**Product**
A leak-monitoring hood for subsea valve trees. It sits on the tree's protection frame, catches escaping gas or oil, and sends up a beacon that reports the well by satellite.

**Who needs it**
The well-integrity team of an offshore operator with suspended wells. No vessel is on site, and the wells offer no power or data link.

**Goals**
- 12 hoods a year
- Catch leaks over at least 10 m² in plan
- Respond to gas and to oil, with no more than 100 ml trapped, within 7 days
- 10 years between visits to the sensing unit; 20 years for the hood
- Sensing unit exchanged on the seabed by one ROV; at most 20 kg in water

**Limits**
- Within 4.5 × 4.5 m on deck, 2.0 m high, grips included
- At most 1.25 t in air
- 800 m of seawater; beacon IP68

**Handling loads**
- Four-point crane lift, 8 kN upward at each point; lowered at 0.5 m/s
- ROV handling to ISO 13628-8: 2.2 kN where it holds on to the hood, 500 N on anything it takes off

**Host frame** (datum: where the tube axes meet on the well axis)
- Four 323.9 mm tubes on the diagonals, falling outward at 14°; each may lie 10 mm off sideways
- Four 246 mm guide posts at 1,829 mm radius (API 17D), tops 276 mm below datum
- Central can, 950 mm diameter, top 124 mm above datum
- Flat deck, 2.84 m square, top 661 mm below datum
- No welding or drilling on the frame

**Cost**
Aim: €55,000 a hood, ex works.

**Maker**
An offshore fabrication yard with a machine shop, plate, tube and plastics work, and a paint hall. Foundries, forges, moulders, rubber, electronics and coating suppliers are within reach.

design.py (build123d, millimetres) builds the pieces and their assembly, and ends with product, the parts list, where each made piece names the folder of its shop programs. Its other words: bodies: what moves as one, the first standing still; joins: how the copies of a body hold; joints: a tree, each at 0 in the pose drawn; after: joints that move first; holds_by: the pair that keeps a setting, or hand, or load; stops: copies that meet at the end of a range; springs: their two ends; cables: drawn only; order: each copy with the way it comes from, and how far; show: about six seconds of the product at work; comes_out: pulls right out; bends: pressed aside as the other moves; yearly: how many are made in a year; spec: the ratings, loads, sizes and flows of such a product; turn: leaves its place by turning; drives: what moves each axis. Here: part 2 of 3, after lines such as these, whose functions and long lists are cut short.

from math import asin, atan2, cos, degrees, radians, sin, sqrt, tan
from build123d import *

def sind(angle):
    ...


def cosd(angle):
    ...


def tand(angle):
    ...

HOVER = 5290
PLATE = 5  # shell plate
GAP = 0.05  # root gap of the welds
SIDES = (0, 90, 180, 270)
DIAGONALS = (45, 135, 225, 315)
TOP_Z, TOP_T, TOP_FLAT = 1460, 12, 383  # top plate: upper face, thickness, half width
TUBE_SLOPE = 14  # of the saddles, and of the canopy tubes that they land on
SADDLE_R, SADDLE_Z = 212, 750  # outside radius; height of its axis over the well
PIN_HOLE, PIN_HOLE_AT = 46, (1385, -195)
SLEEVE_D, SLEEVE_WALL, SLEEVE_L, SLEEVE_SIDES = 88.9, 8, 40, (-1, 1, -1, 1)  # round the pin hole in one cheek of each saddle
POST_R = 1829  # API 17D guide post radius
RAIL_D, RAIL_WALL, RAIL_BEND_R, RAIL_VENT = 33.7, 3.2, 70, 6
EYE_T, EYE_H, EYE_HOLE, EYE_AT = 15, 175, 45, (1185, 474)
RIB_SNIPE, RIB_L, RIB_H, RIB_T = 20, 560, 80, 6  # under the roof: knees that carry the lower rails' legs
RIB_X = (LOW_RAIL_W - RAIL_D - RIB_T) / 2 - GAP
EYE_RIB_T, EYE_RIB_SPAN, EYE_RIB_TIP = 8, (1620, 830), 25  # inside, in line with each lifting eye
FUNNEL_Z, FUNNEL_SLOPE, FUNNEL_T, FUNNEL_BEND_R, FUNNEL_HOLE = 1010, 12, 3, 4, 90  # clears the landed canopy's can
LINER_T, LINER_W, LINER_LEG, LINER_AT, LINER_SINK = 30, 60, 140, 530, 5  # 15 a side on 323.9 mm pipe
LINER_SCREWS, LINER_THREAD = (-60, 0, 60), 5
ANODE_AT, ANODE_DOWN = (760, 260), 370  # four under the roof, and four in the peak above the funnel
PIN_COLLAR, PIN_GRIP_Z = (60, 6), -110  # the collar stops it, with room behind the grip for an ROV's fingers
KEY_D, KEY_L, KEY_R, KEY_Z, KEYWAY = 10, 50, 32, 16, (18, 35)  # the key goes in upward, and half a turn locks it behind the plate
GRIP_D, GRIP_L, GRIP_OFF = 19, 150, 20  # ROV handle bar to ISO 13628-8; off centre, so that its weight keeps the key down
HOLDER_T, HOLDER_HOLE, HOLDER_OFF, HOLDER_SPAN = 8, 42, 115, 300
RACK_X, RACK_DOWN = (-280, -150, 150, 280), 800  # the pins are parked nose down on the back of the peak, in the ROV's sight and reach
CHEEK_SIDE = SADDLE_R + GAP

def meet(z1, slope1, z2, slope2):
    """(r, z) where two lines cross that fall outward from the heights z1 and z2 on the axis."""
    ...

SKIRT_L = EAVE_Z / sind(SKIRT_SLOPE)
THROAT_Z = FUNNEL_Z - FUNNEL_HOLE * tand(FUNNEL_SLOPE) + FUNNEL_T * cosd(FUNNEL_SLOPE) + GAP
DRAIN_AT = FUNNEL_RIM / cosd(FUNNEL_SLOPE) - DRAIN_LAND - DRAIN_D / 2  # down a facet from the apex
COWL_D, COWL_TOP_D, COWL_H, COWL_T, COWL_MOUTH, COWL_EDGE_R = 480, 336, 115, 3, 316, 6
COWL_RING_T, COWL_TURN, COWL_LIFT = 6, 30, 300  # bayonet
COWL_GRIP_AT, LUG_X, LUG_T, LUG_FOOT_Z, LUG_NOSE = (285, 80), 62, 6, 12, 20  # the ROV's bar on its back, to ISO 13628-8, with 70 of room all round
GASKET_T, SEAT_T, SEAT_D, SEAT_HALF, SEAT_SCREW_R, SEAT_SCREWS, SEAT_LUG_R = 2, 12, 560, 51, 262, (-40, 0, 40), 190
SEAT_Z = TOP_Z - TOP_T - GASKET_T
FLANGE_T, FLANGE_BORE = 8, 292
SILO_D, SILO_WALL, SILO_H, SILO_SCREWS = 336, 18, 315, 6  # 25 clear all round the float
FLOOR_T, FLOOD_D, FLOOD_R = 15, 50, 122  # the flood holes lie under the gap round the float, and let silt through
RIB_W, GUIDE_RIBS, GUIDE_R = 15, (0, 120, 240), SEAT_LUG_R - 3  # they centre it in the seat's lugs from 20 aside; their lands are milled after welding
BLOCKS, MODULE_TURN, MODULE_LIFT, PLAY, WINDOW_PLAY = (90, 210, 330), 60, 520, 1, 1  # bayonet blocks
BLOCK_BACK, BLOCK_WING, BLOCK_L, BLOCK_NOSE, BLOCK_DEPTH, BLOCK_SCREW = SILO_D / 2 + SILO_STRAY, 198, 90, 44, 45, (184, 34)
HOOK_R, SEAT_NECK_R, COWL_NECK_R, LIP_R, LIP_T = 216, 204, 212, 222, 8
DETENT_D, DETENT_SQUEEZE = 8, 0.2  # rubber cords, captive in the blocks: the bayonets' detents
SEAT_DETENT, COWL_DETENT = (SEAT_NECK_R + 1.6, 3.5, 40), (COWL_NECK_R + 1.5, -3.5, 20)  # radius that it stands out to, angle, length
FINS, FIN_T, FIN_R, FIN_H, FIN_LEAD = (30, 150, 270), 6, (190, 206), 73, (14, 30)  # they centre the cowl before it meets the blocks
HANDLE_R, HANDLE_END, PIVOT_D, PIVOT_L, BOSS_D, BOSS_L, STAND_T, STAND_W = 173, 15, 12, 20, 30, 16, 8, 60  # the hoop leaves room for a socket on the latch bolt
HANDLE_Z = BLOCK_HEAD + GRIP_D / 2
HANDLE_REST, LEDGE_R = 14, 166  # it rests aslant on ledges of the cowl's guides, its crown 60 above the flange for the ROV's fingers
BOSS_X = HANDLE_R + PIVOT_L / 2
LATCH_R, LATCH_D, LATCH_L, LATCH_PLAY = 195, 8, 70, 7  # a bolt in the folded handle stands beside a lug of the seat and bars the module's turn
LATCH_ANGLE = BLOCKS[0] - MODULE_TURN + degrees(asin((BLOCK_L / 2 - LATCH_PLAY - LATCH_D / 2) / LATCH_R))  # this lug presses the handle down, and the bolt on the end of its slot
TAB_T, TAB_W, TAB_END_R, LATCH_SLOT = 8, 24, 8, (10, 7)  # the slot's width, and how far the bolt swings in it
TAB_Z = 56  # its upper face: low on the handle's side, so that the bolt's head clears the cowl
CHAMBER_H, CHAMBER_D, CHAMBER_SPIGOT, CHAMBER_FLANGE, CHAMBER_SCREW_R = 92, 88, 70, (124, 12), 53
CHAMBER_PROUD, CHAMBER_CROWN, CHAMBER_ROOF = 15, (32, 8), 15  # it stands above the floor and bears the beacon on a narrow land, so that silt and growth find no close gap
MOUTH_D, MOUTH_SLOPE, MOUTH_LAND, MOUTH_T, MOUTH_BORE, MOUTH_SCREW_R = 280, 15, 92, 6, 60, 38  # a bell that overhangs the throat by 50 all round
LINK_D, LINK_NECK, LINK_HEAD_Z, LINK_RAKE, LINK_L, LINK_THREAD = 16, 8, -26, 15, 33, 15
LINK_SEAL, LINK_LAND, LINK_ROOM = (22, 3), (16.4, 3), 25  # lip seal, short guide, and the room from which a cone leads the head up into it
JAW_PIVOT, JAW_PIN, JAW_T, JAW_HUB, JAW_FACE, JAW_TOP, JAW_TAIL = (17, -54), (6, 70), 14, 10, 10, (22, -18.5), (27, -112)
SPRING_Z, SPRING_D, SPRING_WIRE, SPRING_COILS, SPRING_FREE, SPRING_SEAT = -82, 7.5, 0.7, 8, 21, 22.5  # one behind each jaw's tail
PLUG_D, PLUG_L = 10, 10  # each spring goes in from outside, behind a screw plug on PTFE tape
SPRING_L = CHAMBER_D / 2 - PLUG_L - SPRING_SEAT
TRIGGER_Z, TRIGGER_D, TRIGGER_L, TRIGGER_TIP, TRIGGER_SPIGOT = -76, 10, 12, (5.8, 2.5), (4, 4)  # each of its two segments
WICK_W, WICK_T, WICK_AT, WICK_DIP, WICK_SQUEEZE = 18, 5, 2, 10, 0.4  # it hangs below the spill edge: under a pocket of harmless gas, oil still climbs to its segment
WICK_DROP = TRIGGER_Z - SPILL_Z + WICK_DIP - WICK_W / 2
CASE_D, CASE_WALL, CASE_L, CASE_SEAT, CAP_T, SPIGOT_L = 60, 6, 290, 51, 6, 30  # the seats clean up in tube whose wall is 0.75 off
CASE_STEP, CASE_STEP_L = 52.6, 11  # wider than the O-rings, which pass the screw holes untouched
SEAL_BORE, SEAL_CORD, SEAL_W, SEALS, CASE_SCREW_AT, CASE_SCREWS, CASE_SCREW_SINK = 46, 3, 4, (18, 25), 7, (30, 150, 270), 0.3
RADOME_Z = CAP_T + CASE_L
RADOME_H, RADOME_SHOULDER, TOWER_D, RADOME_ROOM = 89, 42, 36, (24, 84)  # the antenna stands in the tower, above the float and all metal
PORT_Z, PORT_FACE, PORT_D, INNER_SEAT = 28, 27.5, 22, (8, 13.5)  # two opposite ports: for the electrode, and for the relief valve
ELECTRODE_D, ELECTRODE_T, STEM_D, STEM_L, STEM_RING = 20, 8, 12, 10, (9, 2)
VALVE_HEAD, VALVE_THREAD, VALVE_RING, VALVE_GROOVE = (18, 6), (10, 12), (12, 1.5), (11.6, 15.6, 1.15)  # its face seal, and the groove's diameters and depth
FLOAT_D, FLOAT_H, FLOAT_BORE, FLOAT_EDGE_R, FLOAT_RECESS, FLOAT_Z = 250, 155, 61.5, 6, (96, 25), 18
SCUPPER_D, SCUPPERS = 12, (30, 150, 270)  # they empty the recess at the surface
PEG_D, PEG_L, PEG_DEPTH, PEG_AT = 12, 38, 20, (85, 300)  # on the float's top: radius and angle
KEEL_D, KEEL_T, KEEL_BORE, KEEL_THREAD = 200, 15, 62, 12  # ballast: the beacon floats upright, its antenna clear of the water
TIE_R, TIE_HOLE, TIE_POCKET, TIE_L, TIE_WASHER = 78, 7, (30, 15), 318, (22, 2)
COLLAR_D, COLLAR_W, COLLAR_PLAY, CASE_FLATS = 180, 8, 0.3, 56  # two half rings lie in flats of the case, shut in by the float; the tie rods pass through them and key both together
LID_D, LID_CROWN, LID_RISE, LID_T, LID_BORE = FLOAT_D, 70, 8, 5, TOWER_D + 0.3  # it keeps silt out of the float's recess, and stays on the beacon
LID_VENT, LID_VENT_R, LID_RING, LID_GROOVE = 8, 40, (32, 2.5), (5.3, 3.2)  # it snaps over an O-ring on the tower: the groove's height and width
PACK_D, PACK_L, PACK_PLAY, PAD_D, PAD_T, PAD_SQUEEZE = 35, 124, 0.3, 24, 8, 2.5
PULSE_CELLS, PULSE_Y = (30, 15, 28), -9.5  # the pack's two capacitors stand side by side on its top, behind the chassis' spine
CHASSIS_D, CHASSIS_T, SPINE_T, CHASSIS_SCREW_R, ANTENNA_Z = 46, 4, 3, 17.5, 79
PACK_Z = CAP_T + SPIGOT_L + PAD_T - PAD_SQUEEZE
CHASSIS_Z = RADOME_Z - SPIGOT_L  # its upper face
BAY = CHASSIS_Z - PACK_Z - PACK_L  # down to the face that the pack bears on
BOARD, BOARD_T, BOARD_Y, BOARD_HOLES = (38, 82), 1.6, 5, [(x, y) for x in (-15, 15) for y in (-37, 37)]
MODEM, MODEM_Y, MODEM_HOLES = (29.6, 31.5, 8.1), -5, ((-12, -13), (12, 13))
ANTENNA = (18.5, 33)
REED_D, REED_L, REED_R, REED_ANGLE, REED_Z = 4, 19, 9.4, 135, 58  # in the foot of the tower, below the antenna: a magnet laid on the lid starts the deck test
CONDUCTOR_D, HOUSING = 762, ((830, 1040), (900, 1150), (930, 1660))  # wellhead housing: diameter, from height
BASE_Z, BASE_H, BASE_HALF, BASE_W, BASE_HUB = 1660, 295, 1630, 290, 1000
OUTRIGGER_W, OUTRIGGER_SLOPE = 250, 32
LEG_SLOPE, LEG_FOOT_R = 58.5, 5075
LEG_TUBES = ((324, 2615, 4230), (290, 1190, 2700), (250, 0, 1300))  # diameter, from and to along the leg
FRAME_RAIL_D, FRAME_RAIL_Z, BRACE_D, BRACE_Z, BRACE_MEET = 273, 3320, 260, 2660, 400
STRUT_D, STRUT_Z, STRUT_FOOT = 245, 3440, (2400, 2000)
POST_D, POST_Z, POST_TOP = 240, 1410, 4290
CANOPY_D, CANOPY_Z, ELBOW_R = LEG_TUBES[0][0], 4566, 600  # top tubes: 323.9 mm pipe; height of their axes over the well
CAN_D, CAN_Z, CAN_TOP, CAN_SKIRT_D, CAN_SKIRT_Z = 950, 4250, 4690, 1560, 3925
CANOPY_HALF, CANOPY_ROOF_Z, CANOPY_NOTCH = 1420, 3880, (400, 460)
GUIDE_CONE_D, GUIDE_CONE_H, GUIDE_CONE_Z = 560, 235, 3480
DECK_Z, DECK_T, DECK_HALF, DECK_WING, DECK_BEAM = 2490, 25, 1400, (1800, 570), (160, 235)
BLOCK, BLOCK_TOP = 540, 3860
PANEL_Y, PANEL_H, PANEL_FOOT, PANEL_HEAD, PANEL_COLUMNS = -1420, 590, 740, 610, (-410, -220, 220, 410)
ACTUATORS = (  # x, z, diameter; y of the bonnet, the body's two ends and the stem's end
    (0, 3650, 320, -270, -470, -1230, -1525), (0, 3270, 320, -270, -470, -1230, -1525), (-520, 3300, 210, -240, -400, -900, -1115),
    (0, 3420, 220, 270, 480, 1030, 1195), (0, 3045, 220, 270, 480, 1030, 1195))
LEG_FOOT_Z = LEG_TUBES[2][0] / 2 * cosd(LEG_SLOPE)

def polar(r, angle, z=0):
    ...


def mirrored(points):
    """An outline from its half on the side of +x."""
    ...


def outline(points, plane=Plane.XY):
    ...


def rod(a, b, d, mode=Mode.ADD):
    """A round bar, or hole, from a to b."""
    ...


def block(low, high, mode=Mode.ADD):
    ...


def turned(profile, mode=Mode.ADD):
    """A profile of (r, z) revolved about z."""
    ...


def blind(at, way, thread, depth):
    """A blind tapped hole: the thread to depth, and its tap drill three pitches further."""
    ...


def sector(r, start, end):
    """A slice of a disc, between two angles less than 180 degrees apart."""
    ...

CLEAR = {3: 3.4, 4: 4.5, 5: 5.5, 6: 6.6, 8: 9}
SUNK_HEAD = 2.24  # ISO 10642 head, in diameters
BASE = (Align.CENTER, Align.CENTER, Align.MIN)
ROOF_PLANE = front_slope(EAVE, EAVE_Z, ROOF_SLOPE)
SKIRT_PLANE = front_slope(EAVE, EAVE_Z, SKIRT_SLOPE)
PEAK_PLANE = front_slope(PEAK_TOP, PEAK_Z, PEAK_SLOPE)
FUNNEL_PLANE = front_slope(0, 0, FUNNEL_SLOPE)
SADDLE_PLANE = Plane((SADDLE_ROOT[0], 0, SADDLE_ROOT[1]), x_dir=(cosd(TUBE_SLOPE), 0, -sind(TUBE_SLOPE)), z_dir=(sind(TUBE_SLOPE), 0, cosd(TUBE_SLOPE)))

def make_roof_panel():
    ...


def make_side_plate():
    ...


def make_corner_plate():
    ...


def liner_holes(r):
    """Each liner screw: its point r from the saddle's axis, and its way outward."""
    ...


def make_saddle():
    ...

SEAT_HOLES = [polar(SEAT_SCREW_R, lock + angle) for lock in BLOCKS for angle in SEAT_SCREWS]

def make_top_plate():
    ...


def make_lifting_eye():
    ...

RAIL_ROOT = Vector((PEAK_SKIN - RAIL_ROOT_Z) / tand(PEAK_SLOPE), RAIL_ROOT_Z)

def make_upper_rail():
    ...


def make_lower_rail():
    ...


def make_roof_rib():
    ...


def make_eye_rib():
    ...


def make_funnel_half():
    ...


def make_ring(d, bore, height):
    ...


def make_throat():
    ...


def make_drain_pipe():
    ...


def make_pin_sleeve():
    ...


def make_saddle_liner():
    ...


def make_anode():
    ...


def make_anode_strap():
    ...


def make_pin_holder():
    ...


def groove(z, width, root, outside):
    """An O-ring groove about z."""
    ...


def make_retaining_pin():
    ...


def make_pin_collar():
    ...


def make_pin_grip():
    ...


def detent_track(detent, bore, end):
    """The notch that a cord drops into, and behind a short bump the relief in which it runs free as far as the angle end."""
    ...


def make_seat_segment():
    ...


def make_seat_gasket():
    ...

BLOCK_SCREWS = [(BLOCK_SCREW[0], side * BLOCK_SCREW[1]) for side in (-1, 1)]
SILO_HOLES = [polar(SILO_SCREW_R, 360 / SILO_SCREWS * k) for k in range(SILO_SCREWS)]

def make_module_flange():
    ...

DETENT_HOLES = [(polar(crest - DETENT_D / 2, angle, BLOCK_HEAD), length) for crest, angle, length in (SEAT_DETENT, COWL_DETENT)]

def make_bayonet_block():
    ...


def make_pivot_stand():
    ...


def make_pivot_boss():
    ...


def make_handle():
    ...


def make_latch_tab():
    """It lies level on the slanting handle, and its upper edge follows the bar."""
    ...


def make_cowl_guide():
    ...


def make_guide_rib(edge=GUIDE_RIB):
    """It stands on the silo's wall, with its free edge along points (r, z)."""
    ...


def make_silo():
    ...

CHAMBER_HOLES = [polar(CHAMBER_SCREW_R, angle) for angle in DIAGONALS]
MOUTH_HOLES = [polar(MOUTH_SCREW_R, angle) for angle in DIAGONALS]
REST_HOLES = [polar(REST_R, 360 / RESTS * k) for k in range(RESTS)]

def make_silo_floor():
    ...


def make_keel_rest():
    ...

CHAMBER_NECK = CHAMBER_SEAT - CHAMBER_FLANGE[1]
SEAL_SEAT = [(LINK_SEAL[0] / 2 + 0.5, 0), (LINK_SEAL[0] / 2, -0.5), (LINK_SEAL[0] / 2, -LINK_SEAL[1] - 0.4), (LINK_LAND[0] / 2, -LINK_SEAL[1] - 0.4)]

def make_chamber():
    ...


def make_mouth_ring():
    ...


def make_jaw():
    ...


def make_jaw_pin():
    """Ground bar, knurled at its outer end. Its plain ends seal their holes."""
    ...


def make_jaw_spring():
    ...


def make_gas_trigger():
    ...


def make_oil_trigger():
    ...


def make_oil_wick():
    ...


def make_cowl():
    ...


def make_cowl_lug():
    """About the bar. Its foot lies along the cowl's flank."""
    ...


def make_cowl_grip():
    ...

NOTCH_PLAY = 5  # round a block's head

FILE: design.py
def make_cowl_ring():
    bore = COWL_NECK_R + PLAY
    with BuildSketch() as track:  # of one block's head: locked at 0, and let out by the notch
        add(sector(bore, -COWL_TURN, 0))
        Rectangle(bore, BLOCK_NOSE, align=(Align.MIN, Align.CENTER))
        Circle(bore, mode=Mode.INTERSECT)
        Rectangle(LIP_R + NOTCH_PLAY, BLOCK_NOSE + 2 * NOTCH_PLAY, align=(Align.MIN, Align.CENTER), rotation=-COWL_TURN)
        add(detent_track(COWL_DETENT, bore, -COWL_TURN))
    with BuildPart() as ring:
        with BuildSketch():
            Circle(COWL_D / 2)
            Circle(bore - 5, mode=Mode.SUBTRACT)
            for angle in BLOCKS:
                add(track.sketch, rotation=angle, mode=Mode.SUBTRACT)
        extrude(amount=COWL_RING_T)
    return ring.part


LID_TOP = [(LID_BORE / 2 + 0.5, LID_T), (LID_CROWN / 2, LID_T), (LID_D / 2, LID_T - LID_RISE), (LID_D / 2, -LID_RISE)]
LID_UNDER = [(LID_D / 2 - 3, -LID_RISE), (LID_CROWN / 2, 0), (LID_BORE / 2 + 0.7, 0), (LID_BORE / 2, 2), (LID_BORE / 2, LID_T - 0.5)]
LID_HOLES = [*[(polar(LID_VENT_R, angle), LID_VENT) for angle in SCUPPERS], (polar(*PEG_AT), PEG_D + 2)]


def make_lid():
    with BuildPart() as lid:
        turned(LID_TOP + LID_UNDER)
        for at, d in LID_HOLES:  # vents, so that it traps no air, and the peg's way
            with Locations(at):
                Hole(d / 2)
    return lid.part


# ================================================================ beacon
FLOAT_INSIDE = [(FLOAT_RECESS[0] / 2 + 2, FLOAT_H), (FLOAT_RECESS[0] / 2, FLOAT_H - 2), (FLOAT_RECESS[0] / 2, FLOAT_H - FLOAT_RECESS[1]), (FLOAT_BORE / 2, FLOAT_H - FLOAT_RECESS[1]),
                (FLOAT_BORE / 2, COLLAR_W / 2), (COLLAR_D / 2 + COLLAR_PLAY, COLLAR_W / 2), (COLLAR_D / 2 + COLLAR_PLAY, 0)]
TIES = [polar(TIE_R, angle) for angle in (0, 120, 240)]
SCUPPER_HOLES = [(polar(FLOAT_D / 2, angle, FLOAT_H - FLOAT_RECESS[1] + SCUPPER_D / 2 + 0.5), polar(-1, angle)) for angle in SCUPPERS]
SCUPPER_L, PEG_HOLE = (FLOAT_D - FLOAT_RECESS[0]) / 2 + 3, PEG_D + 0.1


def make_float_ring():
    with BuildPart() as ring:
        turned([(FLOAT_D / 2, 0), (FLOAT_D / 2, FLOAT_H), *FLOAT_INSIDE])
        fillet(ring.edges().filter_by(GeomType.CIRCLE).group_by(SortBy.RADIUS)[-1], FLOAT_EDGE_R)
        with Locations([at + (0, 0, FLOAT_H) for at in TIES]):
            CounterBoreHole(TIE_HOLE / 2, TIE_POCKET[0] / 2, TIE_POCKET[1])
        with Locations(polar(*PEG_AT, FLOAT_H)):
            Hole(PEG_HOLE / 2, PEG_DEPTH)
        for at, way in SCUPPER_HOLES:
            rod(at, at + way * SCUPPER_L, SCUPPER_D, Mode.SUBTRACT)
    return ring.part


def make_float_peg():
    return make_bar(PEG_D, 0, PEG_L)


def make_float_collar():
    with BuildPart() as half:
        with BuildSketch():
            Circle(COLLAR_D / 2)
            with BuildSketch(mode=Mode.SUBTRACT):
                Circle(CASE_D / 2 + COLLAR_PLAY)
                Rectangle(CASE_FLATS + 2 * COLLAR_PLAY, COLLAR_D, mode=Mode.INTERSECT)
            with PolarLocations(TIE_R, 2 * len(TIES)):  # either half fits either side
                Circle(CLEAR[6] / 2, mode=Mode.SUBTRACT)
            split(bisect_by=Plane.YZ.offset(COLLAR_PLAY))
        extrude(amount=COLLAR_W)
    return half.part


def make_keel_plate():
    with BuildPart() as keel:
        with BuildSketch():
            Circle(KEEL_D / 2)
            Circle(KEEL_BORE / 2, mode=Mode.SUBTRACT)
            with Locations(TIES):  # M6
                Circle(3, mode=Mode.SUBTRACT)
        extrude(amount=KEEL_T)
    return keel.part


CASE_MOUTH = [(CASE_STEP / 2 + 0.5, 0), (CASE_STEP / 2, 1), (CASE_STEP / 2, CASE_STEP_L), (CASE_SEAT / 2, CASE_STEP_L + 3), (CASE_SEAT / 2, SPIGOT_L + 1),
              (CASE_D / 2 - CASE_WALL, SPIGOT_L + 2)]
CASE_HOLES = [(polar(CASE_D / 2, angle, z), polar(-1, angle)) for z in (CASE_SCREW_AT, CASE_L - CASE_SCREW_AT) for angle in CASE_SCREWS]
SPIGOT_D, SPIGOT_STEP, SPIGOT_THREAD = CASE_SEAT - 0.06, CASE_STEP - 0.1, 8
FLAT_Z, FLAT_W = FLOAT_Z + FLOAT_H - CAP_T, COLLAR_W + 2 * COLLAR_PLAY


def make_case():
    with BuildPart() as case:
        turned([(CASE_D / 2, 0), (CASE_D / 2, CASE_L), *[(r, CASE_L - z) for r, z in CASE_MOUTH], *reversed(CASE_MOUTH)])
        with Locations([Plane(at, z_dir=-way) for at, way in CASE_HOLES]):
            CounterSinkHole(CLEAR[3] / 2, SUNK_HEAD * 1.5 + CASE_SCREW_SINK, 2 * CASE_WALL, 90)
        with Locations((0, 0, FLAT_Z)), PolarLocations(CASE_FLATS / 2, 2):
            Box(CASE_WALL, CASE_D, FLAT_W, align=(Align.MIN, Align.CENTER, Align.CENTER), mode=Mode.SUBTRACT)
    return case.part


def spigot(way):
    """The profile of a plug for the case, from its shoulder at z = 0."""
    steps = ((CASE_D, 0), (SPIGOT_STEP, 0), (SPIGOT_STEP, CASE_STEP_L - 0.5), (SPIGOT_D, CASE_STEP_L + 1), (SPIGOT_D, SPIGOT_L - 1), (SPIGOT_D - 2, SPIGOT_L))
    return [(d / 2, way * z) for d, z in steps]


def spigot_holes(way):
    return [(polar(SPIGOT_STEP / 2, angle, way * CASE_SCREW_AT), polar(-1, angle)) for angle in CASE_SCREWS]


def seal_and_screw(way):
    for z in SEALS:
        groove(way * z, SEAL_W, SEAL_BORE, CASE_D)
    for at, inward in spigot_holes(way):
        blind(at, inward, 3, SPIGOT_THREAD)


CAP_BASE = [(CASE_D / 2 - 1, -CAP_T), (CASE_D / 2, 1 - CAP_T)]
CAP_TERMINAL, TERMINAL_THREAD, CAP_THREAD = Vector(0, 16.5, SPIGOT_L), 7, LINK_THREAD + 3


def make_end_cap():
    with BuildPart() as cap:
        turned([(0, -CAP_T), *CAP_BASE, *spigot(1), (0, SPIGOT_L)])
        seal_and_screw(1)
        blind((0, 0, -CAP_T), (0, 0, 1), 10, CAP_THREAD)
        blind(CAP_TERMINAL, (0, 0, -1), 3, TERMINAL_THREAD)
    return cap.part


LINK_HEAD_R = LINK_D / 2 - 0.2
LINK_RIM = [(LINK_HEAD_R - 0.5, LINK_HEAD_Z - (LINK_HEAD_R - 0.5 - LINK_NECK / 2) * tand(LINK_RAKE)), (LINK_HEAD_R, LINK_HEAD_Z - 2)]  # bevelled: it leads into guide and seal
LINK_STUD = [(4, LINK_THREAD), (5, LINK_THREAD - 1), (5, 0), (LINK_D / 2, 0)]  # M10
LINK_SHANK = [(LINK_D / 2, 2 - CHAMBER_ROOF), (LINK_D / 2 - 1, -CHAMBER_ROOF)]
LINK_END = [*LINK_SHANK, (LINK_NECK / 2, -CHAMBER_ROOF), (LINK_NECK / 2, LINK_HEAD_Z), *LINK_RIM, (LINK_HEAD_R, 3 - LINK_L), (LINK_HEAD_R - 3, -LINK_L)]
LINK_RELIEF, LINK_TOMMY = (3, 7.8), (4, -9)


def make_restraint_link():
    with BuildPart() as link:
        turned([(0, LINK_THREAD), *LINK_STUD, *LINK_END, (0, -LINK_L)])
        groove(LINK_RELIEF[0] / 2, *LINK_RELIEF, LINK_D)
        rod((0, -LINK_D, LINK_TOMMY[1]), (0, LINK_D, LINK_TOMMY[1]), LINK_TOMMY[0], Mode.SUBTRACT)
    return link.part


RADOME_TOP = [(TOWER_D / 2 - 3, RADOME_H), (TOWER_D / 2, RADOME_H - 3), (TOWER_D / 2, RADOME_SHOULDER), (CASE_D / 2 - 1, RADOME_SHOULDER), (CASE_D / 2, RADOME_SHOULDER - 1)]
RADOME_INSIDE = [(RADOME_ROOM[0] / 2, -SPIGOT_L), (RADOME_ROOM[0] / 2, RADOME_ROOM[1]), (0, RADOME_ROOM[1])]
STEM_SEAT, STEM_LEAD = STEM_L + 0.5, 1.5  # depth of the electrode's bore, and of its lead-in
CHASSIS_HOLES, CHASSIS_THREAD = [Vector(0, side * CHASSIS_SCREW_R) for side in (-1, 1)], 7


def make_radome():
    with BuildPart() as radome:
        turned([(0, RADOME_H), *RADOME_TOP, *spigot(-1), *RADOME_INSIDE])
        seal_and_screw(-1)
        groove(RADOME_SHOULDER + LID_GROOVE[0], LID_GROOVE[1], LID_RING[0], TOWER_D)
        for side in (-1, 1):  # spot faces
            rod((side * PORT_FACE, 0, PORT_Z), (side * CASE_D, 0, PORT_Z), PORT_D, Mode.SUBTRACT)
        with Locations(Plane((PORT_FACE, 0, PORT_Z), z_dir=(1, 0, 0))):  # the electrode's port
            CounterSinkHole(STEM_D / 2, STEM_D / 2 + STEM_LEAD * tand(30), STEM_SEAT, 60)
            Hole(CLEAR[3] / 2, PORT_FACE)
        rod((0, 0, PORT_Z), (INNER_SEAT[1], 0, PORT_Z), INNER_SEAT[0], Mode.SUBTRACT)
        rod((0, 0, PORT_Z), (-CASE_D, 0, PORT_Z), VALVE_THREAD[0], Mode.SUBTRACT)  # M10; the electrode's screw is driven through it
        for at in CHASSIS_HOLES:
            blind(at - (0, 0, SPIGOT_L), (0, 0, 1), 3, CHASSIS_THREAD)
    return radome.part


ELECTRODE_TOP = [(ELECTRODE_D / 2 - 1, ELECTRODE_T), (ELECTRODE_D / 2, ELECTRODE_T - 1), (ELECTRODE_D / 2, 0)]
ELECTRODE_STEM = [(STEM_D / 2 - 0.03, 0), (STEM_D / 2 - 0.03, 0.5 - STEM_L), (STEM_D / 2 - 0.53, -STEM_L)]
STEM_GROOVE, STEM_THREAD, ELECTRODE_SLOT = (-5.5, 2.8), 7, (15, 5, 1.5)


def make_electrode():
    with BuildPart() as cap:
        turned([(0, ELECTRODE_T), *ELECTRODE_TOP, *ELECTRODE_STEM, (0, -STEM_L)])
        groove(*STEM_GROOVE, STEM_RING[0], STEM_D)
        blind((0, 0, -STEM_L), (0, 0, 1), 3, STEM_THREAD)
        with BuildSketch(Plane.XY.offset(ELECTRODE_T)):  # holds it while its screw is tightened
            SlotOverall(*ELECTRODE_SLOT[:2])
        extrude(amount=-ELECTRODE_SLOT[2], mode=Mode.SUBTRACT)
    return cap.part


BAY_MID, SCREW_PILOT, ANTENNA_SEAT = -BAY / 2, 1.7, 3


def make_chassis():
    with BuildPart() as chassis:
        rod((0, 0, -CHASSIS_T), (0, 0, 0), CHASSIS_D)
        rod((0, 0, 0), (0, 0, ANTENNA_Z + ANTENNA_SEAT), RADOME_ROOM[0] - 0.8)  # pilot in the radome, and the antenna's seat
        block((-BOARD[0] / 2, -SPINE_T / 2, -BAY), (BOARD[0] / 2, SPINE_T / 2, 0))
        rod((0, 0, -BAY), (0, 0, CHASSIS_T - BAY), CHASSIS_D)
        with BuildSketch(Plane.XY.offset(-BAY)):  # two cheeks hold the pack
            Circle(CHASSIS_D / 2)
            Rectangle(CHASSIS_D, PACK_D / 2, mode=Mode.INTERSECT)
            Circle(PACK_D / 2 + PACK_PLAY, mode=Mode.SUBTRACT)
        extrude(amount=-PACK_L)
        for holes, y in ((BOARD_HOLES, BOARD_Y), (MODEM_HOLES, MODEM_Y)):
            for x, z in holes:
                rod((x, 0, BAY_MID + z), (x, y, BAY_MID + z), 6)
                rod((x, -y, BAY_MID + z), (x, y, BAY_MID + z), SCREW_PILOT, Mode.SUBTRACT)
        rod((0, 0, ANTENNA_Z), (0, 0, ANTENNA_Z + ANTENNA_SEAT), ANTENNA[0] + 0.4, Mode.SUBTRACT)
        rod((0, 0, -CHASSIS_T), (0, 0, ANTENNA_Z), 12, Mode.SUBTRACT)  # way for the antenna's lead
        block((-7, -SPINE_T, -CHASSIS_T - 16), (7, SPINE_T, -CHASSIS_T), Mode.SUBTRACT)  # window for the modem's leads
        block((9, -4, -CHASSIS_T), (RADOME_ROOM[0] / 2 + 1, 4, ANTENNA_Z + ANTENNA_SEAT), Mode.SUBTRACT)  # way for the electrode's screw and lead
        with BuildSketch(Plane.XY.offset(-CHASSIS_T)):  # bed for the reed switch, and the way for its leads
            SlotCenterPoint(polar(REED_R + 1, REED_ANGLE), polar(REED_R, REED_ANGLE), REED_D + 0.2)
        extrude(amount=CHASSIS_T + REED_Z + REED_L, mode=Mode.SUBTRACT)
        with BuildSketch(Plane.XY.offset(-BAY)), Locations((0, PULSE_Y)):  # window for the pack's capacitors
            SlotOverall(*[size + 2 * PACK_PLAY for size in PULSE_CELLS[:2]])
        extrude(amount=CHASSIS_T, mode=Mode.SUBTRACT)
        for at in CHASSIS_HOLES:
            rod(at, at - (0, 0, CHASSIS_T), CLEAR[3], Mode.SUBTRACT)
            with Locations(at * 1.15 - (0, 0, BAY)):  # notches for the driver and the leads
                Box(8, 13, 4 * CHASSIS_T, mode=Mode.SUBTRACT)
    return chassis.part


def make_beacon_board():
    with BuildPart() as board:
        with BuildSketch():
            RectangleRounded(*BOARD, 2)
            with Locations(BOARD_HOLES):
                Circle(1.35, mode=Mode.SUBTRACT)
        extrude(amount=BOARD_T)
    return board.part


def make_pack_pad():
    with BuildPart() as pad:
        Cylinder(PAD_D / 2, PAD_T, align=BASE)
    return pad.part


# ================================================================ bought parts
def make_battery_pack():
    with BuildPart() as pack:
        Cylinder(PACK_D / 2, PACK_L, align=BASE)
        fillet(pack.edges().filter_by(GeomType.CIRCLE), 1)
        with BuildSketch(Plane.XY.offset(PACK_L)), Locations((0, PULSE_Y)):
            SlotOverall(*PULSE_CELLS[:2])
        extrude(amount=PULSE_CELLS[2])
    return pack.part


def make_reed_switch():
    return make_bar(REED_D, 0, REED_L, 0.3)


def make_modem():
    with BuildPart() as modem:
        Box(*MODEM, align=BASE)
        with Locations([(x, y, MODEM[2]) for x, y in MODEM_HOLES]):
            Hole(1.2)
    return modem.part


def make_antenna():
    with BuildPart() as antenna:
        Cylinder(ANTENNA[0] / 2, ANTENNA[1], align=BASE)
        fillet(antenna.edges().sort_by(Axis.Z)[-1], 3)
    return antenna.part


def make_relief_valve():
    with BuildPart() as valve:
        rod((0, 0, -VALVE_THREAD[1]), (0, 0, 0), VALVE_THREAD[0])
        rod((0, 0, 0), (0, 0, VALVE_HEAD[1]), VALVE_HEAD[0])
        chamfer(valve.edges().sort_by(Axis.Z)[-1], 1)
        hex_socket(VALVE_HEAD[1], 6, 4)
        with BuildSketch():
            Circle(VALVE_GROOVE[1] / 2)
            Circle(VALVE_GROOVE[0] / 2, mode=Mode.SUBTRACT)
        extrude(amount=VALVE_GROOVE[2], mode=Mode.SUBTRACT)
    return valve.part


def make_cord(length):
    with BuildPart() as cord:
        rod((0, 0, -length), (0, 0, 0), DETENT_D)
    return cord.part


SOCKET = {3: (5.5, 2.5), 4: (7, 3), 6: (10, 5), 8: (13, 6), 10: (16, 8)}  # ISO 4762: head, key


def hex_socket(z, key, depth):
    with BuildSketch(Plane.XY.offset(z)) as hexagon:
        RegularPolygon(key / 2, 6, major_radius=False)
    extrude(hexagon.sketch, -depth, mode=Mode.SUBTRACT)


def make_cap_screw(d, length):
    with BuildPart() as screw:
        rod((0, 0, -length), (0, 0, 0), d)
        rod((0, 0, 0), (0, 0, d), SOCKET[d][0])
        hex_socket(d, SOCKET[d][1], 0.55 * d)
    return screw.part


def make_sunk_screw(d, length):
    with BuildPart() as screw:
        turned([(0, 0), (SUNK_HEAD * d / 2, 0), (d / 2, (1 - SUNK_HEAD) * d / 2), (d / 2, -length), (0, -length)])
        hex_socket(0, 0.63 * d, 0.44 * d)
    return screw.part


def make_set_screw(d, length):
    with BuildPart() as screw:
        rod((0, 0, -length), (0, 0, 0), d)
        chamfer(screw.edges().sort_by(Axis.Z)[0], 0.6)
        hex_socket(0, d / 2, 0.6 * d)
    return screw.part


def make_latch_bolt():
    with BuildPart() as bolt:
        rod((0, 0, -LATCH_L), (0, 0, 0), LATCH_D)
        chamfer(bolt.edges().sort_by(Axis.Z)[0], 0.6)
        with BuildSketch():
            RegularPolygon(6.5, 6, major_radius=False)
        extrude(amount=5.3)
    return bolt.part


def make_shoulder_screw():
    with BuildPart() as screw:
        turned([(0, -BOSS_L), (5, -BOSS_L), (5, 0), (PIVOT_D / 2, 0), (PIVOT_D / 2, PIVOT_L), (9, PIVOT_L), (9, PIVOT_L + 9), (0, PIVOT_L + 9)])
        hex_socket(PIVOT_L + 9, 6, 5)
    return screw.part


def make_tapping_screw(length):
    with BuildPart() as screw:
        turned([(0, -length), (0.2, -length), (1.1, 1.8 - length), (1.1, 0), (2.1, 0), (2.1, 1.1), (1.4, 1.8), (0, 1.8)])
    return screw.part


def make_washer(bore, d, thickness):
    return make_ring(d, bore, thickness)


def make_nut(insert=False):
    with BuildPart() as nut:
        with BuildSketch():
            RegularPolygon(5, 6, major_radius=False)
        extrude(amount=5.2)
        if insert:
            rod((0, 0, 0), (0, 0, 7), 9)
        Hole(3)
    return nut.part


def make_bar(d, start, end, edge=0.6):
    with BuildPart() as bar:
        rod((0, 0, start), (0, 0, end), d)
        chamfer(bar.edges().filter_by(GeomType.CIRCLE), edge)
    return bar.part


def make_lip_seal():
    """Its lip points upward: it keeps silt out, and the link's head leaves with it."""
    outer, width = LINK_SEAL[0] / 2, LINK_SEAL[1]
    lip = LINK_D / 2 - 0.15
    with BuildPart() as seal:
        turned([(outer, width), (outer, 0), (lip + 1, 0), (lip, width - 0.8), (lip + 0.7, width - 0.3), (lip + 1.6, 1), (outer - 1, 1), (outer - 1, width)])
    return seal.part


def make_o_ring(bore, cord):
    with BuildPart() as ring:
        Torus((bore + cord) / 2, cord / 2)
    return ring.part


# ================================================================ the customer's equipment, which the hood lands on
def on_leg(along, angle):
    return polar(LEG_FOOT_R - along * cosd(LEG_SLOPE), angle, LEG_FOOT_Z + along * sind(LEG_SLOPE))


def leg_at(z, angle):
    return on_leg((z - LEG_FOOT_Z) / sind(LEG_SLOPE), angle)


def radial(angle):
    return Plane((0, 0, 0), x_dir=polar(1, angle), z_dir=polar(1, angle - 90))


def make_protection_frame():
    corner = BASE_HALF * sqrt(2) - OUTRIGGER_W / 2
    reach = meet(LEG_FOOT_Z + LEG_FOOT_R * tand(LEG_SLOPE), LEG_SLOPE, BASE_Z - corner * tand(OUTRIGGER_SLOPE), -OUTRIGGER_SLOPE)
    outrigger = [(corner, BASE_Z), reach, tuple(Vector(reach) + polar(BASE_H * cosd(OUTRIGGER_SLOPE), 180 - LEG_SLOPE))[:2], (corner, BASE_Z + BASE_H)]
    with BuildPart() as frame:
        with BuildSketch(Plane.XY.offset(BASE_Z)):  # guide base
            Rectangle(2 * BASE_HALF, 2 * BASE_HALF)
            Rectangle(2 * corner, 2 * corner, rotation=45, mode=Mode.INTERSECT)
            Rectangle(2 * (BASE_HALF - BASE_W), 2 * (BASE_HALF - BASE_W), mode=Mode.SUBTRACT)
            for angle in DIAGONALS[:2]:
                Rectangle(2 * corner, OUTRIGGER_W, rotation=angle)
            Circle(BASE_HUB / 2)
        extrude(amount=BASE_H)
        for angle in DIAGONALS:
            for d, low, high in LEG_TUBES:
                rod(on_leg(low, angle), on_leg(high, angle), d)
            extrude(outline(outrigger, radial(angle)), OUTRIGGER_W / 2, both=True)
            with Locations(radial(angle).location * Pos(corner, BASE_Z + 35)):  # pad under the knee
                Box(260, 70, 120)
            rod(leg_at(STRUT_Z, angle), polar(STRUT_FOOT[0], angle, STRUT_FOOT[1]), STRUT_D)
            rod(leg_at(FRAME_RAIL_Z, angle), leg_at(FRAME_RAIL_Z, angle + 90), FRAME_RAIL_D)
            leg = leg_at(FRAME_RAIL_Z, angle)
            rod(leg_at(BRACE_Z, angle), (leg.X, BRACE_MEET * leg.Y / abs(leg.Y), FRAME_RAIL_Z), BRACE_D)
            rod(polar(POST_R, angle, POST_Z), polar(POST_R, angle, GUIDE_CONE_Z + GUIDE_CONE_H - 20), POST_D)
            with Locations(polar(POST_R, angle, BASE_Z + BASE_H)):
                Cone(GUIDE_CONE_D / 2 - 20, POST_D / 2 - 1, GUIDE_CONE_H, align=BASE)
            with Locations(Rot(0, 0, angle) * Pos(POST_R + POST_D / 2 + 100, 0, BASE_Z + BASE_H)):  # slot for the guide wire
                Box(190, 25, GUIDE_CONE_H, align=BASE, mode=Mode.SUBTRACT)
    return frame.part


def make_canopy():
    knee = meet(LEG_FOOT_Z + LEG_FOOT_R * tand(LEG_SLOPE), LEG_SLOPE, CANOPY_Z, TUBE_SLOPE)
    with BuildPart() as arm:
        seam = on_leg(LEG_TUBES[0][2], 0)
        with BuildLine() as line:
            FilletPolyline(seam, (knee[0], 0, knee[1]), (CAN_D / 4, 0, CANOPY_Z - CAN_D / 4 * tand(TUBE_SLOPE)), radius=ELBOW_R)
        with BuildSketch(Plane(seam, z_dir=seam - on_leg(0, 0))):
            Circle(CANOPY_D / 2)
        sweep(path=line.line)
        chamfer(arm.faces().sort_by(Axis.Z)[0].edges(), 15)
        socket = GUIDE_CONE_Z + GUIDE_CONE_H
        rod((POST_R, 0, socket), (POST_R, 0, POST_TOP), POST_D + 6)
        rod((POST_R, 0, POST_TOP - 200), (POST_R, 0, POST_TOP + 100), POST_D - 30, Mode.SUBTRACT)
        with Locations((POST_R, 0, GUIDE_CONE_Z)):
            Cone(GUIDE_CONE_D / 2, POST_D / 2 + 3, GUIDE_CONE_H, align=BASE)
        rod((POST_R, 0, GUIDE_CONE_Z), (POST_R, 0, socket - 20), POST_D + 2, Mode.SUBTRACT)
    with BuildPart() as canopy:
        with BuildSketch(Plane.XY.offset(CANOPY_ROOF_Z)):
            Rectangle(2 * CANOPY_HALF, 2 * CANOPY_HALF)
            Rectangle(2 * POST_R, 2 * POST_R, rotation=45, mode=Mode.INTERSECT)
            with Locations((CANOPY_HALF, 0)):
                Rectangle(2 * CANOPY_NOTCH[0], CANOPY_NOTCH[1], mode=Mode.SUBTRACT)
        extrude(amount=DECK_T)
        turned([(0, CANOPY_ROOF_Z), (CAN_SKIRT_D / 2, CANOPY_ROOF_Z), (CAN_SKIRT_D / 2, CAN_SKIRT_Z), (CAN_D / 2, CAN_Z), (CAN_D / 2, CAN_TOP),
                (CAN_D / 2 - 40, CAN_TOP), (CAN_D / 2 - 40, CAN_TOP - 60), (CAN_D / 2 - 70, CAN_TOP - 60), (CAN_D / 2 - 70, CAN_TOP - 10), (0, CAN_TOP - 10)])
        for angle in DIAGONALS:
            add(arm.part, rotation=(0, 0, angle))
        for angle in SIDES:  # lock screws
            rod(polar(CAN_D / 2 - 20, angle, CAN_TOP - 100), polar(CAN_D / 2 + 30, angle, CAN_TOP - 100), 55)
    return canopy.part


def flange(centre, way, d, bolts=8):
    """A studded flange of the tree, standing on centre."""
    with Locations(Plane(centre, z_dir=way)):
        Cylinder(d / 2, d / 5, align=BASE)
        with PolarLocations(0.38 * d, bolts):
            Cylinder(d / 16, d / 3, align=BASE)


def pipe(points, d):
    with BuildLine() as line:
        FilletPolyline(*points, radius=1.3 * d)
    with BuildSketch(Plane(points[0], z_dir=Vector(points[1]) - Vector(points[0]))) as bore:
        Circle(d / 2)
    sweep(bore.sketch, line.line)

def make_valve_tree():
    deck = DECK_Z + DECK_T
    with BuildPart() as tree:
        turned([(0, BASE_Z + BASE_H), (480, BASE_Z + BASE_H), (480, DECK_Z), (650, DECK_Z), (650, 2560), (700, 2560), (700, 2610), (520, 2610),
                (520, 2720), (400, 2800), (0, 2800)])  # wellhead connector
        with BuildSketch(Plane.XY.offset(DECK_Z)):
            post = POST_R / sqrt(2) - POST_D / 2 - 10
            Polygon(*mirrored([(post, -DECK_HALF), (post, -post), (DECK_HALF, -post), (DECK_WING[0], -DECK_WING[1]), DECK_WING,
                               (DECK_HALF, post), (post, post), (post, DECK_HALF)]), align=None)
        extrude(amount=DECK_T)
        with Locations((0, 0, DECK_Z - DECK_BEAM[1])), PolarLocations(POST_R / sqrt(2), 4):
            Box(DECK_BEAM[0], 2 * post, DECK_BEAM[1], align=BASE)
        block((-BLOCK / 2, -BLOCK / 2, 2780), (BLOCK / 2, BLOCK / 2, BLOCK_TOP))  # master valve block
        block((-1020, -240, 3170), (-440, 200, 3760))  # wing valve block
        block((-1020, -240, 2700), (-640, 200, 3170))
        rod((-440, 0, 3560), (-BLOCK / 2, 0, 3560), 260)
        rod((-420, 100, deck), (-420, 100, 3500), 70)
        for x, z, d, bonnet, start, end, stem in ACTUATORS:
            way = (0, end - start, 0)
            flange((x, bonnet, z), way, 1.05 * d, 12)
            rod((x, bonnet, z), (x, start, z), 0.6 * d)
            rod((x, start, z), (x, end, z), d)
            rod((x, end, z), (x, end + (stem - end) / 5, z), 0.6 * d)
            rod((x, end, z), (x, stem, z), 130)
            rod((x, (end + stem) / 2, z), (x, stem, z), 70, Mode.SUBTRACT)
        for z in (3350, 3720):
            flange((BLOCK / 2, 0, z), (1, 0, 0), 240)
        pipe([(BLOCK / 2, 0, 3350), (590, 0, 3350), (590, 0, 2790), (590, 800, 2790), (590, 800, deck)], 70)  # annulus loop
        pipe([(-1020, -100, 3560), (-1320, -100, 3560), (-1320, -100, deck)], 200)  # production outlet
        for z, way in ((3100, 1), (3090, -1), (2700, -1)):
            flange((-1320, -100, z), (0, 0, way), 400, 12)
        block((100, 850, deck), (720, 1250, 3160))  # control module
        for x in (250, 420, 590):
            rod((x, 850, 3000), (x, 760, 3000), 90)
        extrude(outline(mirrored([(PANEL_FOOT, DECK_Z), (PANEL_HEAD, DECK_Z + PANEL_H)]), Plane.XZ.offset(-PANEL_Y)), 60, dir=(0, 1, 0))  # ROV panel
        for x in PANEL_COLUMNS:
            block((x - 75, PANEL_Y - 20, deck + 20), (x + 75, PANEL_Y, DECK_Z + PANEL_H - 60))
        for x, z in [(x, z) for x in PANEL_COLUMNS for z in (2650, 2795, 2905)] + [(0, 2635), (0, 2880)]:
            rod((x, PANEL_Y - 20, z), (x, PANEL_Y + 50, z), 95, Mode.SUBTRACT)
            rod((x, PANEL_Y, z), (x, PANEL_Y + 50, z), 35)
    return tree.part


def make_conductor():
    with BuildPart() as conductor:
        rod((0, 0, 0), (0, 0, BASE_Z), CONDUCTOR_D)
        for (d, low), (_, high) in zip(HOUSING, HOUSING[1:]):
            rod((0, 0, low), (0, 0, high), d)
    return conductor.part


# ================================================================ places
def facing(at, way):
    """A place whose z looks along way."""
    return Plane(at, z_dir=way).location


def around(place, angles=SIDES, on=None):
    return [(on or HOOD) * Rot(0, 0, angle) * place for angle in angles]


UP, DOWN = (0, 0, 1), (0, 0, -1)
FLIP = Rot(180, 0, 0)
HOOD = Pos(0, 0, HOVER)
MODULE = HOOD * Pos(0, 0, SEAT_Z)
COWL = HOOD * Pos(0, 0, TOP_Z)
FLOOR = MODULE * Pos(0, 0, -SILO_H)  # its upper face
CHAMBER = FLOOR * Pos(0, 0, CHAMBER_PROUD)  # also the beacon's foot
MOUTH = CHAMBER * Pos(0, 0, -CHAMBER_H) * FLIP
RADOME = CHAMBER * Pos(0, 0, RADOME_Z)
CHASSIS = CHAMBER * Pos(0, 0, CHASSIS_Z)
BOARD_PLACE = CHASSIS * Plane((0, BOARD_Y, BAY_MID), x_dir=(-1, 0, 0), z_dir=(0, 1, 0)).location
MODEM_PLACE = CHASSIS * Plane((0, MODEM_Y, BAY_MID), x_dir=(1, 0, 0), z_dir=(0, -1, 0)).location
FLOAT_MID = CHAMBER * Pos(0, 0, FLOAT_Z + FLOAT_H)
FLOAT_ENDS = (FLOAT_MID, FLOAT_MID * FLIP)
TIE_SEATS = [FLOAT_MID * Pos(at) * Pos(0, 0, FLOAT_H - TIE_POCKET[1]) for at in TIES]
KEEL = CHAMBER * Pos(0, 0, FLOAT_Z)  # its upper face
SADDLES = around(SADDLE_PLANE.location, DIAGONALS)
LINER_PLACE = Plane((LINER_AT - LINER_W / 2, 0, 0), x_dir=(0, 1, 0), z_dir=(1, 0, 0)).location
LINER_SCREW_PLACES = [saddle * facing(at, -way) for saddle in SADDLES for at, way in liner_holes(SADDLE_R - PLATE - LINER_T + LINER_SINK)]
SLEEVE_PLACES = [saddle * facing((PIN_HOLE_AT[0], side * CHEEK_SIDE, PIN_HOLE_AT[1]), (0, side, 0)) for saddle, side in zip(SADDLES, SLEEVE_SIDES)]
RACK = [HOOD * Rot(0, 0, 180) * PEAK_PLANE.location * Plane((x, -RACK_DOWN, PLATE + GAP), x_dir=(1, 0, 0), z_dir=(0, -1, 0)).location for x in RACK_X]
PIN_PLACES = [place * Pos(0, HOLDER_OFF) for place in RACK]  # each lies with its collar on the upper holder
ANODE_PLACES = [*around(ROOF_PLANE.location * Pos(ANODE_AT) * FLIP), *around(PEAK_PLANE.location * Pos(0, -ANODE_DOWN) * Rot(0, 0, 90) * FLIP)]
DRAIN_PLACES = around(Pos(0, 0, FUNNEL_Z) * FUNNEL_PLANE.location * Pos(0, -DRAIN_AT, -GAP) * FLIP, range(0, 360, 45))
HANDLE = MODULE * Pos(0, 0, HANDLE_Z) * Rot(HANDLE_REST, 0, 0)
LATCH = MODULE * Rot(0, 0, LATCH_ANGLE) * Pos(LATCH_R, 0, TAB_Z)
COWL_GRIP = COWL * Plane.YZ.location * Pos(COWL_GRIP_AT)
PIVOTS = around(Plane((BOSS_X, 0, HANDLE_Z), x_dir=(0, 1, 0), z_dir=(1, 0, 0)).location, SIDES[::2], MODULE)
JAWS = around(Plane.XZ.location * Pos(JAW_PIVOT), SIDES[::2], CHAMBER)
SPRINGS = around(facing((SPRING_SEAT, 0, SPRING_Z), (1, 0, 0)), SIDES[::2], CHAMBER)
ELECTRODE, VALVE = around(facing((PORT_FACE, 0, PORT_Z), (1, 0, 0)), SIDES[::2], RADOME)
LID = RADOME * Pos(0, 0, RADOME_SHOULDER)
CASE_SCREW_PLACES = [CHAMBER * Pos(0, 0, CAP_T) * facing(at + way * CASE_SCREW_SINK, -way) for at, way in CASE_HOLES]
TERMINAL_T = 0.6
TERMINALS = (RADOME * facing((INNER_SEAT[1], 0, PORT_Z), (-1, 0, 0)), CHAMBER * Pos(0, 0, CAP_T) * Pos(CAP_TERMINAL))

if __name__ == "__main__":
    roof_panel, side_plate, corner_plate, saddle, funnel_half = make_roof_panel(), make_side_plate(), make_corner_plate(), make_saddle(), make_funnel_half()
    lifting_eye, upper_rail, lower_rail, roof_rib, liner = make_lifting_eye(), make_upper_rail(), make_lower_rail(), make_roof_rib(), make_saddle_liner()
    anode, anode_strap, holder, pin, grip = make_anode(), make_anode_strap(), make_pin_holder(), make_retaining_pin(), make_pin_grip()
    seat, gasket, lug, stand, boss = make_seat_segment(), make_seat_gasket(), make_bayonet_block(), make_pivot_stand(), make_pivot_boss()
    eye_rib, pin_collar, jaw, jaw_pin, float_ring = make_eye_rib(), make_pin_collar(), make_jaw(), make_jaw_pin(), make_float_ring()
    seat_detent, cowl_detent, pivot_screw = make_cord(SEAT_DETENT[2]), make_cord(COWL_DETENT[2]), make_shoulder_screw()
    liner_screw, seat_screw, silo_screw, mouth_screw, case_screw = (make_sunk_screw(*size) for size in ((LINER_THREAD, 30), (8, 25), (6, 25), (4, 16), (3, 10)))
    block_screw, floor_screw, chamber_screw, chassis_screw = (make_cap_screw(*size) for size in ((8, 30), (6, 30), (6, 25), (3, 10)))
    block_washer, floor_washer, tie_washer, tie_nut = make_washer(8.4, 16, 1.6), make_washer(6.4, 12, 1.6), make_washer(6.6, *TIE_WASHER), make_nut(insert=True)
    case_seal, tie_rod, jam_nut, terminal = make_o_ring(SEAL_BORE, SEAL_CORD), make_bar(6, -TIE_L, 0), make_nut(), make_washer(3.2, 6, TERMINAL_T)
    drain, sleeve, key, fin, guide_rib, keel_rest = make_drain_pipe(), make_pin_sleeve(), make_bar(KEY_D, 0, KEY_L, 1), make_cowl_guide(), make_guide_rib(), make_keel_rest()
    spring, plug, float_collar, cowl_lug = make_jaw_spring(), make_set_screw(PLUG_D, PLUG_L), make_float_collar(), make_cowl_lug()
    board_screw, modem_screw = make_tapping_screw(6.5), make_tapping_screw(13)
    block_screws = [place * Pos(x, y, FLANGE_T) for place in around(Pos(), BLOCKS, MODULE) for x, y in BLOCK_SCREWS]
    floor_screws = [FLOOR * Pos(at) * Pos(0, 0, -FLOOR_T) * FLIP for at in SILO_HOLES]
    assembly = Compound(children=[
        Location() * make_conductor(),  # Conductor-1
        Location() * make_protection_frame(),  # Protection frame-1
        Location() * make_valve_tree(),  # Valve tree-1
        Location() * make_canopy(),  # Canopy-1
        *[place * saddle for place in SADDLES],  # Saddle
        *[place * roof_panel for place in around(ROOF_PLANE.location)],  # Roof panel
        *[place * side_plate for place in around(PEAK_PLANE.location)],  # Side plate
        *[place * corner_plate for place in around(PEAK_PLANE.location, DIAGONALS)],  # Corner plate
        HOOD * Pos(0, 0, TOP_Z - TOP_T) * make_top_plate(),  # Top plate-1
        *[place * funnel_half for place in around(Pos(0, 0, FUNNEL_Z), SIDES[::2])],  # Funnel half
        HOOD * Pos(0, 0, THROAT_Z) * make_throat(),  # Throat-1
        *[place * drain for place in DRAIN_PLACES],  # Drain pipe
        *[place * lifting_eye for place in around(Rot(0, 0, -90) * Plane.XZ.location * Pos(*EYE_AT, -EYE_T / 2))],  # Lifting eye
        *[place * eye_rib for place in around(Rot(0, 0, -90) * Plane.XZ.location * Pos(*EYE_AT, -EYE_RIB_T / 2))],  # Eye rib
        *[place * upper_rail for place in around(Rot(0, 0, -90) * Plane.XZ.location * Pos(RAIL_ROOT))],  # Upper rail
        *[place * lower_rail for place in around(SKIRT_PLANE.location * Pos(0, -SKIRT_L, -RAIL_D / 2 - GAP))],  # Lower rail
        *[place * roof_rib for x in (-RIB_X, RIB_X) for place in around(ROOF_PLANE.location * Plane((x + RIB_T / 2, 0, -GAP), x_dir=(0, 1, 0), z_dir=(-1, 0, 0)).location)],  # Roof rib
        *[place * Pos(0, 0, z) * holder for z in (0, HOLDER_SPAN) for place in RACK],  # Pin holder
        *[place * sleeve for place in SLEEVE_PLACES],  # Pin sleeve
        *[place * anode for place in ANODE_PLACES],  # Anode
        *[place * anode_strap for place in ANODE_PLACES],  # Anode strap
        *[place * LINER_PLACE * liner for place in SADDLES],  # Saddle liner
        *[place * liner_screw for place in LINER_SCREW_PLACES],  # Liner screw
        *[place * pin for place in PIN_PLACES],  # Retaining pin
        *[place * Pos(0, 0, -PIN_COLLAR[1]) * pin_collar for place in PIN_PLACES],  # Pin collar
        *[place * Pos(0, -GRIP_OFF, PIN_GRIP_Z) * Rot(90, 0, 0) * grip for place in PIN_PLACES],  # Pin grip
        *[place * facing((0, -KEY_R, KEY_Z), (0, 1, 0)) * key for place in PIN_PLACES],  # Pin key
        *[place * gasket for place in around(Pos(), BLOCKS, MODULE)],  # Seat gasket
        *[place * seat for place in around(Pos(0, 0, -SEAT_T), BLOCKS, MODULE)],  # Seat segment
        *[HOOD * Pos(at) * Pos(0, 0, TOP_Z) * seat_screw for at in SEAT_HOLES],  # Seat screw
        MODULE * make_module_flange(),  # Module flange-1
        *[place * fin for place in around(Plane.XZ.location * Pos(0, FLANGE_T + GAP, -FIN_T / 2), FINS, MODULE)],  # Cowl guide
        *[place * Pos(0, 0, (BOSS_L - STAND_T) / 2) * stand for place in PIVOTS],  # Pivot stand
        *[place * boss for place in PIVOTS],  # Pivot boss
        *[place * FLIP * pivot_screw for place in PIVOTS],  # Pivot screw
        HANDLE * make_handle(),  # Handle-1
        LATCH * Pos(0, 0, -TAB_T) * make_latch_tab(),  # Latch tab-1
        LATCH * Rot(0, 0, 90) * make_latch_bolt(),  # Latch bolt-1
        *[place * lug for place in around(Pos(), BLOCKS, MODULE)],  # Bayonet block
        *[place * block_washer for place in block_screws],  # Block washer
        *[place * Pos(0, 0, 1.6) * block_screw for place in block_screws],  # Block screw
        *[place * seat_detent for place in around(Pos(DETENT_HOLES[0][0]), BLOCKS, MODULE)],  # Seat detent
        *[place * cowl_detent for place in around(Pos(DETENT_HOLES[1][0]), BLOCKS, MODULE)],  # Cowl detent
        FLOOR * make_silo(),  # Silo-1
        *[place * guide_rib for place in around(Plane.XZ.location * Pos(0, 0, -RIB_W / 2), GUIDE_RIBS, MODULE)],  # Guide rib
        *[MODULE * Pos(at) * Pos(0, 0, FLANGE_T) * silo_screw for at in SILO_HOLES],  # Silo screw
        FLOOR * Pos(0, 0, -FLOOR_T) * make_silo_floor(),  # Silo floor-1
        *[FLOOR * Pos(at) * keel_rest for at in REST_HOLES],  # Keel rest
        *[place * floor_washer for place in floor_screws],  # Floor washer
        *[place * Pos(0, 0, 1.6) * floor_screw for place in floor_screws],  # Floor screw
        CHAMBER * make_chamber(),  # Reaction chamber-1
        *[CHAMBER * Pos(at) * Pos(0, 0, CHAMBER_NECK) * FLIP * chamber_screw for at in CHAMBER_HOLES],  # Chamber screw
        CHAMBER * Pos(0, 0, SEAL_SEAT[-1][1]) * make_lip_seal(),  # Link seal-1
        *[place * jaw for place in JAWS],  # Jaw
        *[CHAMBER * facing((side * JAW_PIVOT[0], -JAW_PIN[1] / 2, JAW_PIVOT[1]), (0, 1, 0)) * jaw_pin for side in (1, -1)],  # Jaw pin
        *[place * spring for place in SPRINGS],  # Jaw spring
        *[place * Pos(0, 0, SPRING_L + PLUG_L) * plug for place in SPRINGS],  # Spring plug
        CHAMBER * facing((0, 0, TRIGGER_Z), (1, 0, 0)) * make_gas_trigger(),  # Gas trigger-1
        CHAMBER * facing((0, 0, TRIGGER_Z), (-1, 0, 0)) * make_oil_trigger(),  # Oil trigger-1
        CHAMBER * Plane.YZ.location * Pos(0, TRIGGER_Z - WICK_DROP / 2, -WICK_AT - WICK_T) * make_oil_wick(),  # Oil wick-1
        MOUTH * make_mouth_ring(),  # Mouth ring-1
        *[MOUTH * Pos(at) * Pos(0, 0, MOUTH_T) * mouth_screw for at in MOUTH_HOLES],  # Mouth screw
        MODULE * Pos(0, 0, FLANGE_T) * make_cowl_ring(),  # Cowl ring-1
        COWL * make_cowl(),  # Cowl-1
        *[COWL_GRIP * Pos(0, 0, x) * cowl_lug for x in (LUG_X, -LUG_X - LUG_T)],  # Cowl lug
        COWL_GRIP * make_cowl_grip(),  # Cowl grip-1
        LID * make_lid(),  # Lid-1
        LID * Pos(0, 0, LID_GROOVE[0]) * make_o_ring(*LID_RING),  # Lid O-ring-1
        CHAMBER * make_restraint_link(),  # Restraint link-1
        CHAMBER * Pos(0, 0, CAP_T) * make_end_cap(),  # End cap-1
        CHAMBER * Pos(0, 0, CAP_T) * make_case(),  # Case-1
        RADOME * make_radome(),  # Radome-1
        *[CHAMBER * Pos(0, 0, end + way * z) * case_seal for end, way in ((CAP_T, 1), (RADOME_Z, -1)) for z in SEALS],  # Case O-ring
        *[place * case_screw for place in CASE_SCREW_PLACES],  # Case screw
        ELECTRODE * make_electrode(),  # Electrode-1
        ELECTRODE * Pos(0, 0, STEM_GROOVE[0]) * make_o_ring(*STEM_RING),  # Electrode O-ring-1
        TERMINALS[0] * terminal,  # Electrode terminal-1
        TERMINALS[0] * Pos(0, 0, TERMINAL_T) * chassis_screw,  # Electrode screw-1
        VALVE * make_relief_valve(),  # Relief valve-1
        VALVE * Pos(0, 0, VALVE_GROOVE[2] - VALVE_RING[1] / 2) * make_o_ring(*VALVE_RING),  # Valve O-ring-1
        TERMINALS[1] * terminal,  # Case terminal-1
        TERMINALS[1] * Pos(0, 0, TERMINAL_T) * make_cap_screw(3, 6),  # Terminal screw-1
        CHASSIS * make_chassis(),  # Chassis-1
        *[CHASSIS * Pos(at) * Pos(0, 0, -CHASSIS_T) * FLIP * chassis_screw for at in CHASSIS_HOLES],  # Chassis screw
        CHASSIS * Pos(0, 0, ANTENNA_Z) * make_antenna(),  # Antenna-1
        CHASSIS * Pos(polar(REED_R, REED_ANGLE, REED_Z)) * make_reed_switch(),  # Reed switch-1
        BOARD_PLACE * make_beacon_board(),  # Beacon board-1
        *[BOARD_PLACE * Pos(x, y, BOARD_T) * board_screw for x, y in BOARD_HOLES],  # Board screw
        MODEM_PLACE * make_modem(),  # Modem-1
        *[MODEM_PLACE * Pos(x, y, MODEM[2]) * modem_screw for x, y in MODEM_HOLES],  # Modem screw
        CHAMBER * Pos(0, 0, PACK_Z) * make_battery_pack(),  # Battery pack-1
        CHAMBER * Pos(0, 0, CAP_T + SPIGOT_L - PAD_SQUEEZE / 2) * make_pack_pad(),  # Pack pad-1
        *[place * float_collar for place in around(Pos(0, 0, -COLLAR_W / 2), SIDES[::2], FLOAT_MID)],  # Float collar
        *[end * float_ring for end in FLOAT_ENDS],  # Float ring
        FLOAT_MID * Pos(polar(*PEG_AT, FLOAT_H - PEG_DEPTH)) * make_float_peg(),  # Float peg-1
        KEEL * Pos(0, 0, -KEEL_T) * make_keel_plate(),  # Keel plate-1
        *[KEEL * Pos(at) * Pos(0, 0, TIE_L - KEEL_THREAD) * tie_rod for at in TIES],  # Tie rod
        *[KEEL * Pos(at) * jam_nut for at in TIES],  # Jam nut
        *[place * tie_washer for place in TIE_SEATS],  # Tie washer
        *[place * Pos(0, 0, TIE_WASHER[1]) * tie_nut for place in TIE_SEATS],  # Tie nut
    ])


# ================================================================ product
def copies(name, count=1, first=1):
    return [f"{name}-{k}" for k in range(first, first + count)]


def point(place, x=0, y=0, z=0):
    return [round(v, 2) for v in (place * Pos(x, y, z)).position]


def way_of(place, x=0, y=0, z=1):
    return [round(v, 4) for v in (place * Pos(x, y, z)).position - place.position]


def made(name, material, finish, **more):
    return {name: {"folder": name.lower().replace(" ", "_"), "material": material, "finish": finish, **more}}


def stainless(size):
    return {"bought": size, "material": STAINLESS, "finish": "stainless steel"}


def titanium(size):
    return {"bought": size, "material": TITANIUM, "finish": "titanium"}


def put(names, way=UP, travel=100, **more):
    return {"put": [names] if isinstance(names, str) else names, "from": list(way), "travel": travel, **more}


def one_by_one(name, places, travel):
    return [put(f"{name}-{k}", way_of(place), travel) for k, place in enumerate(places, 1)]
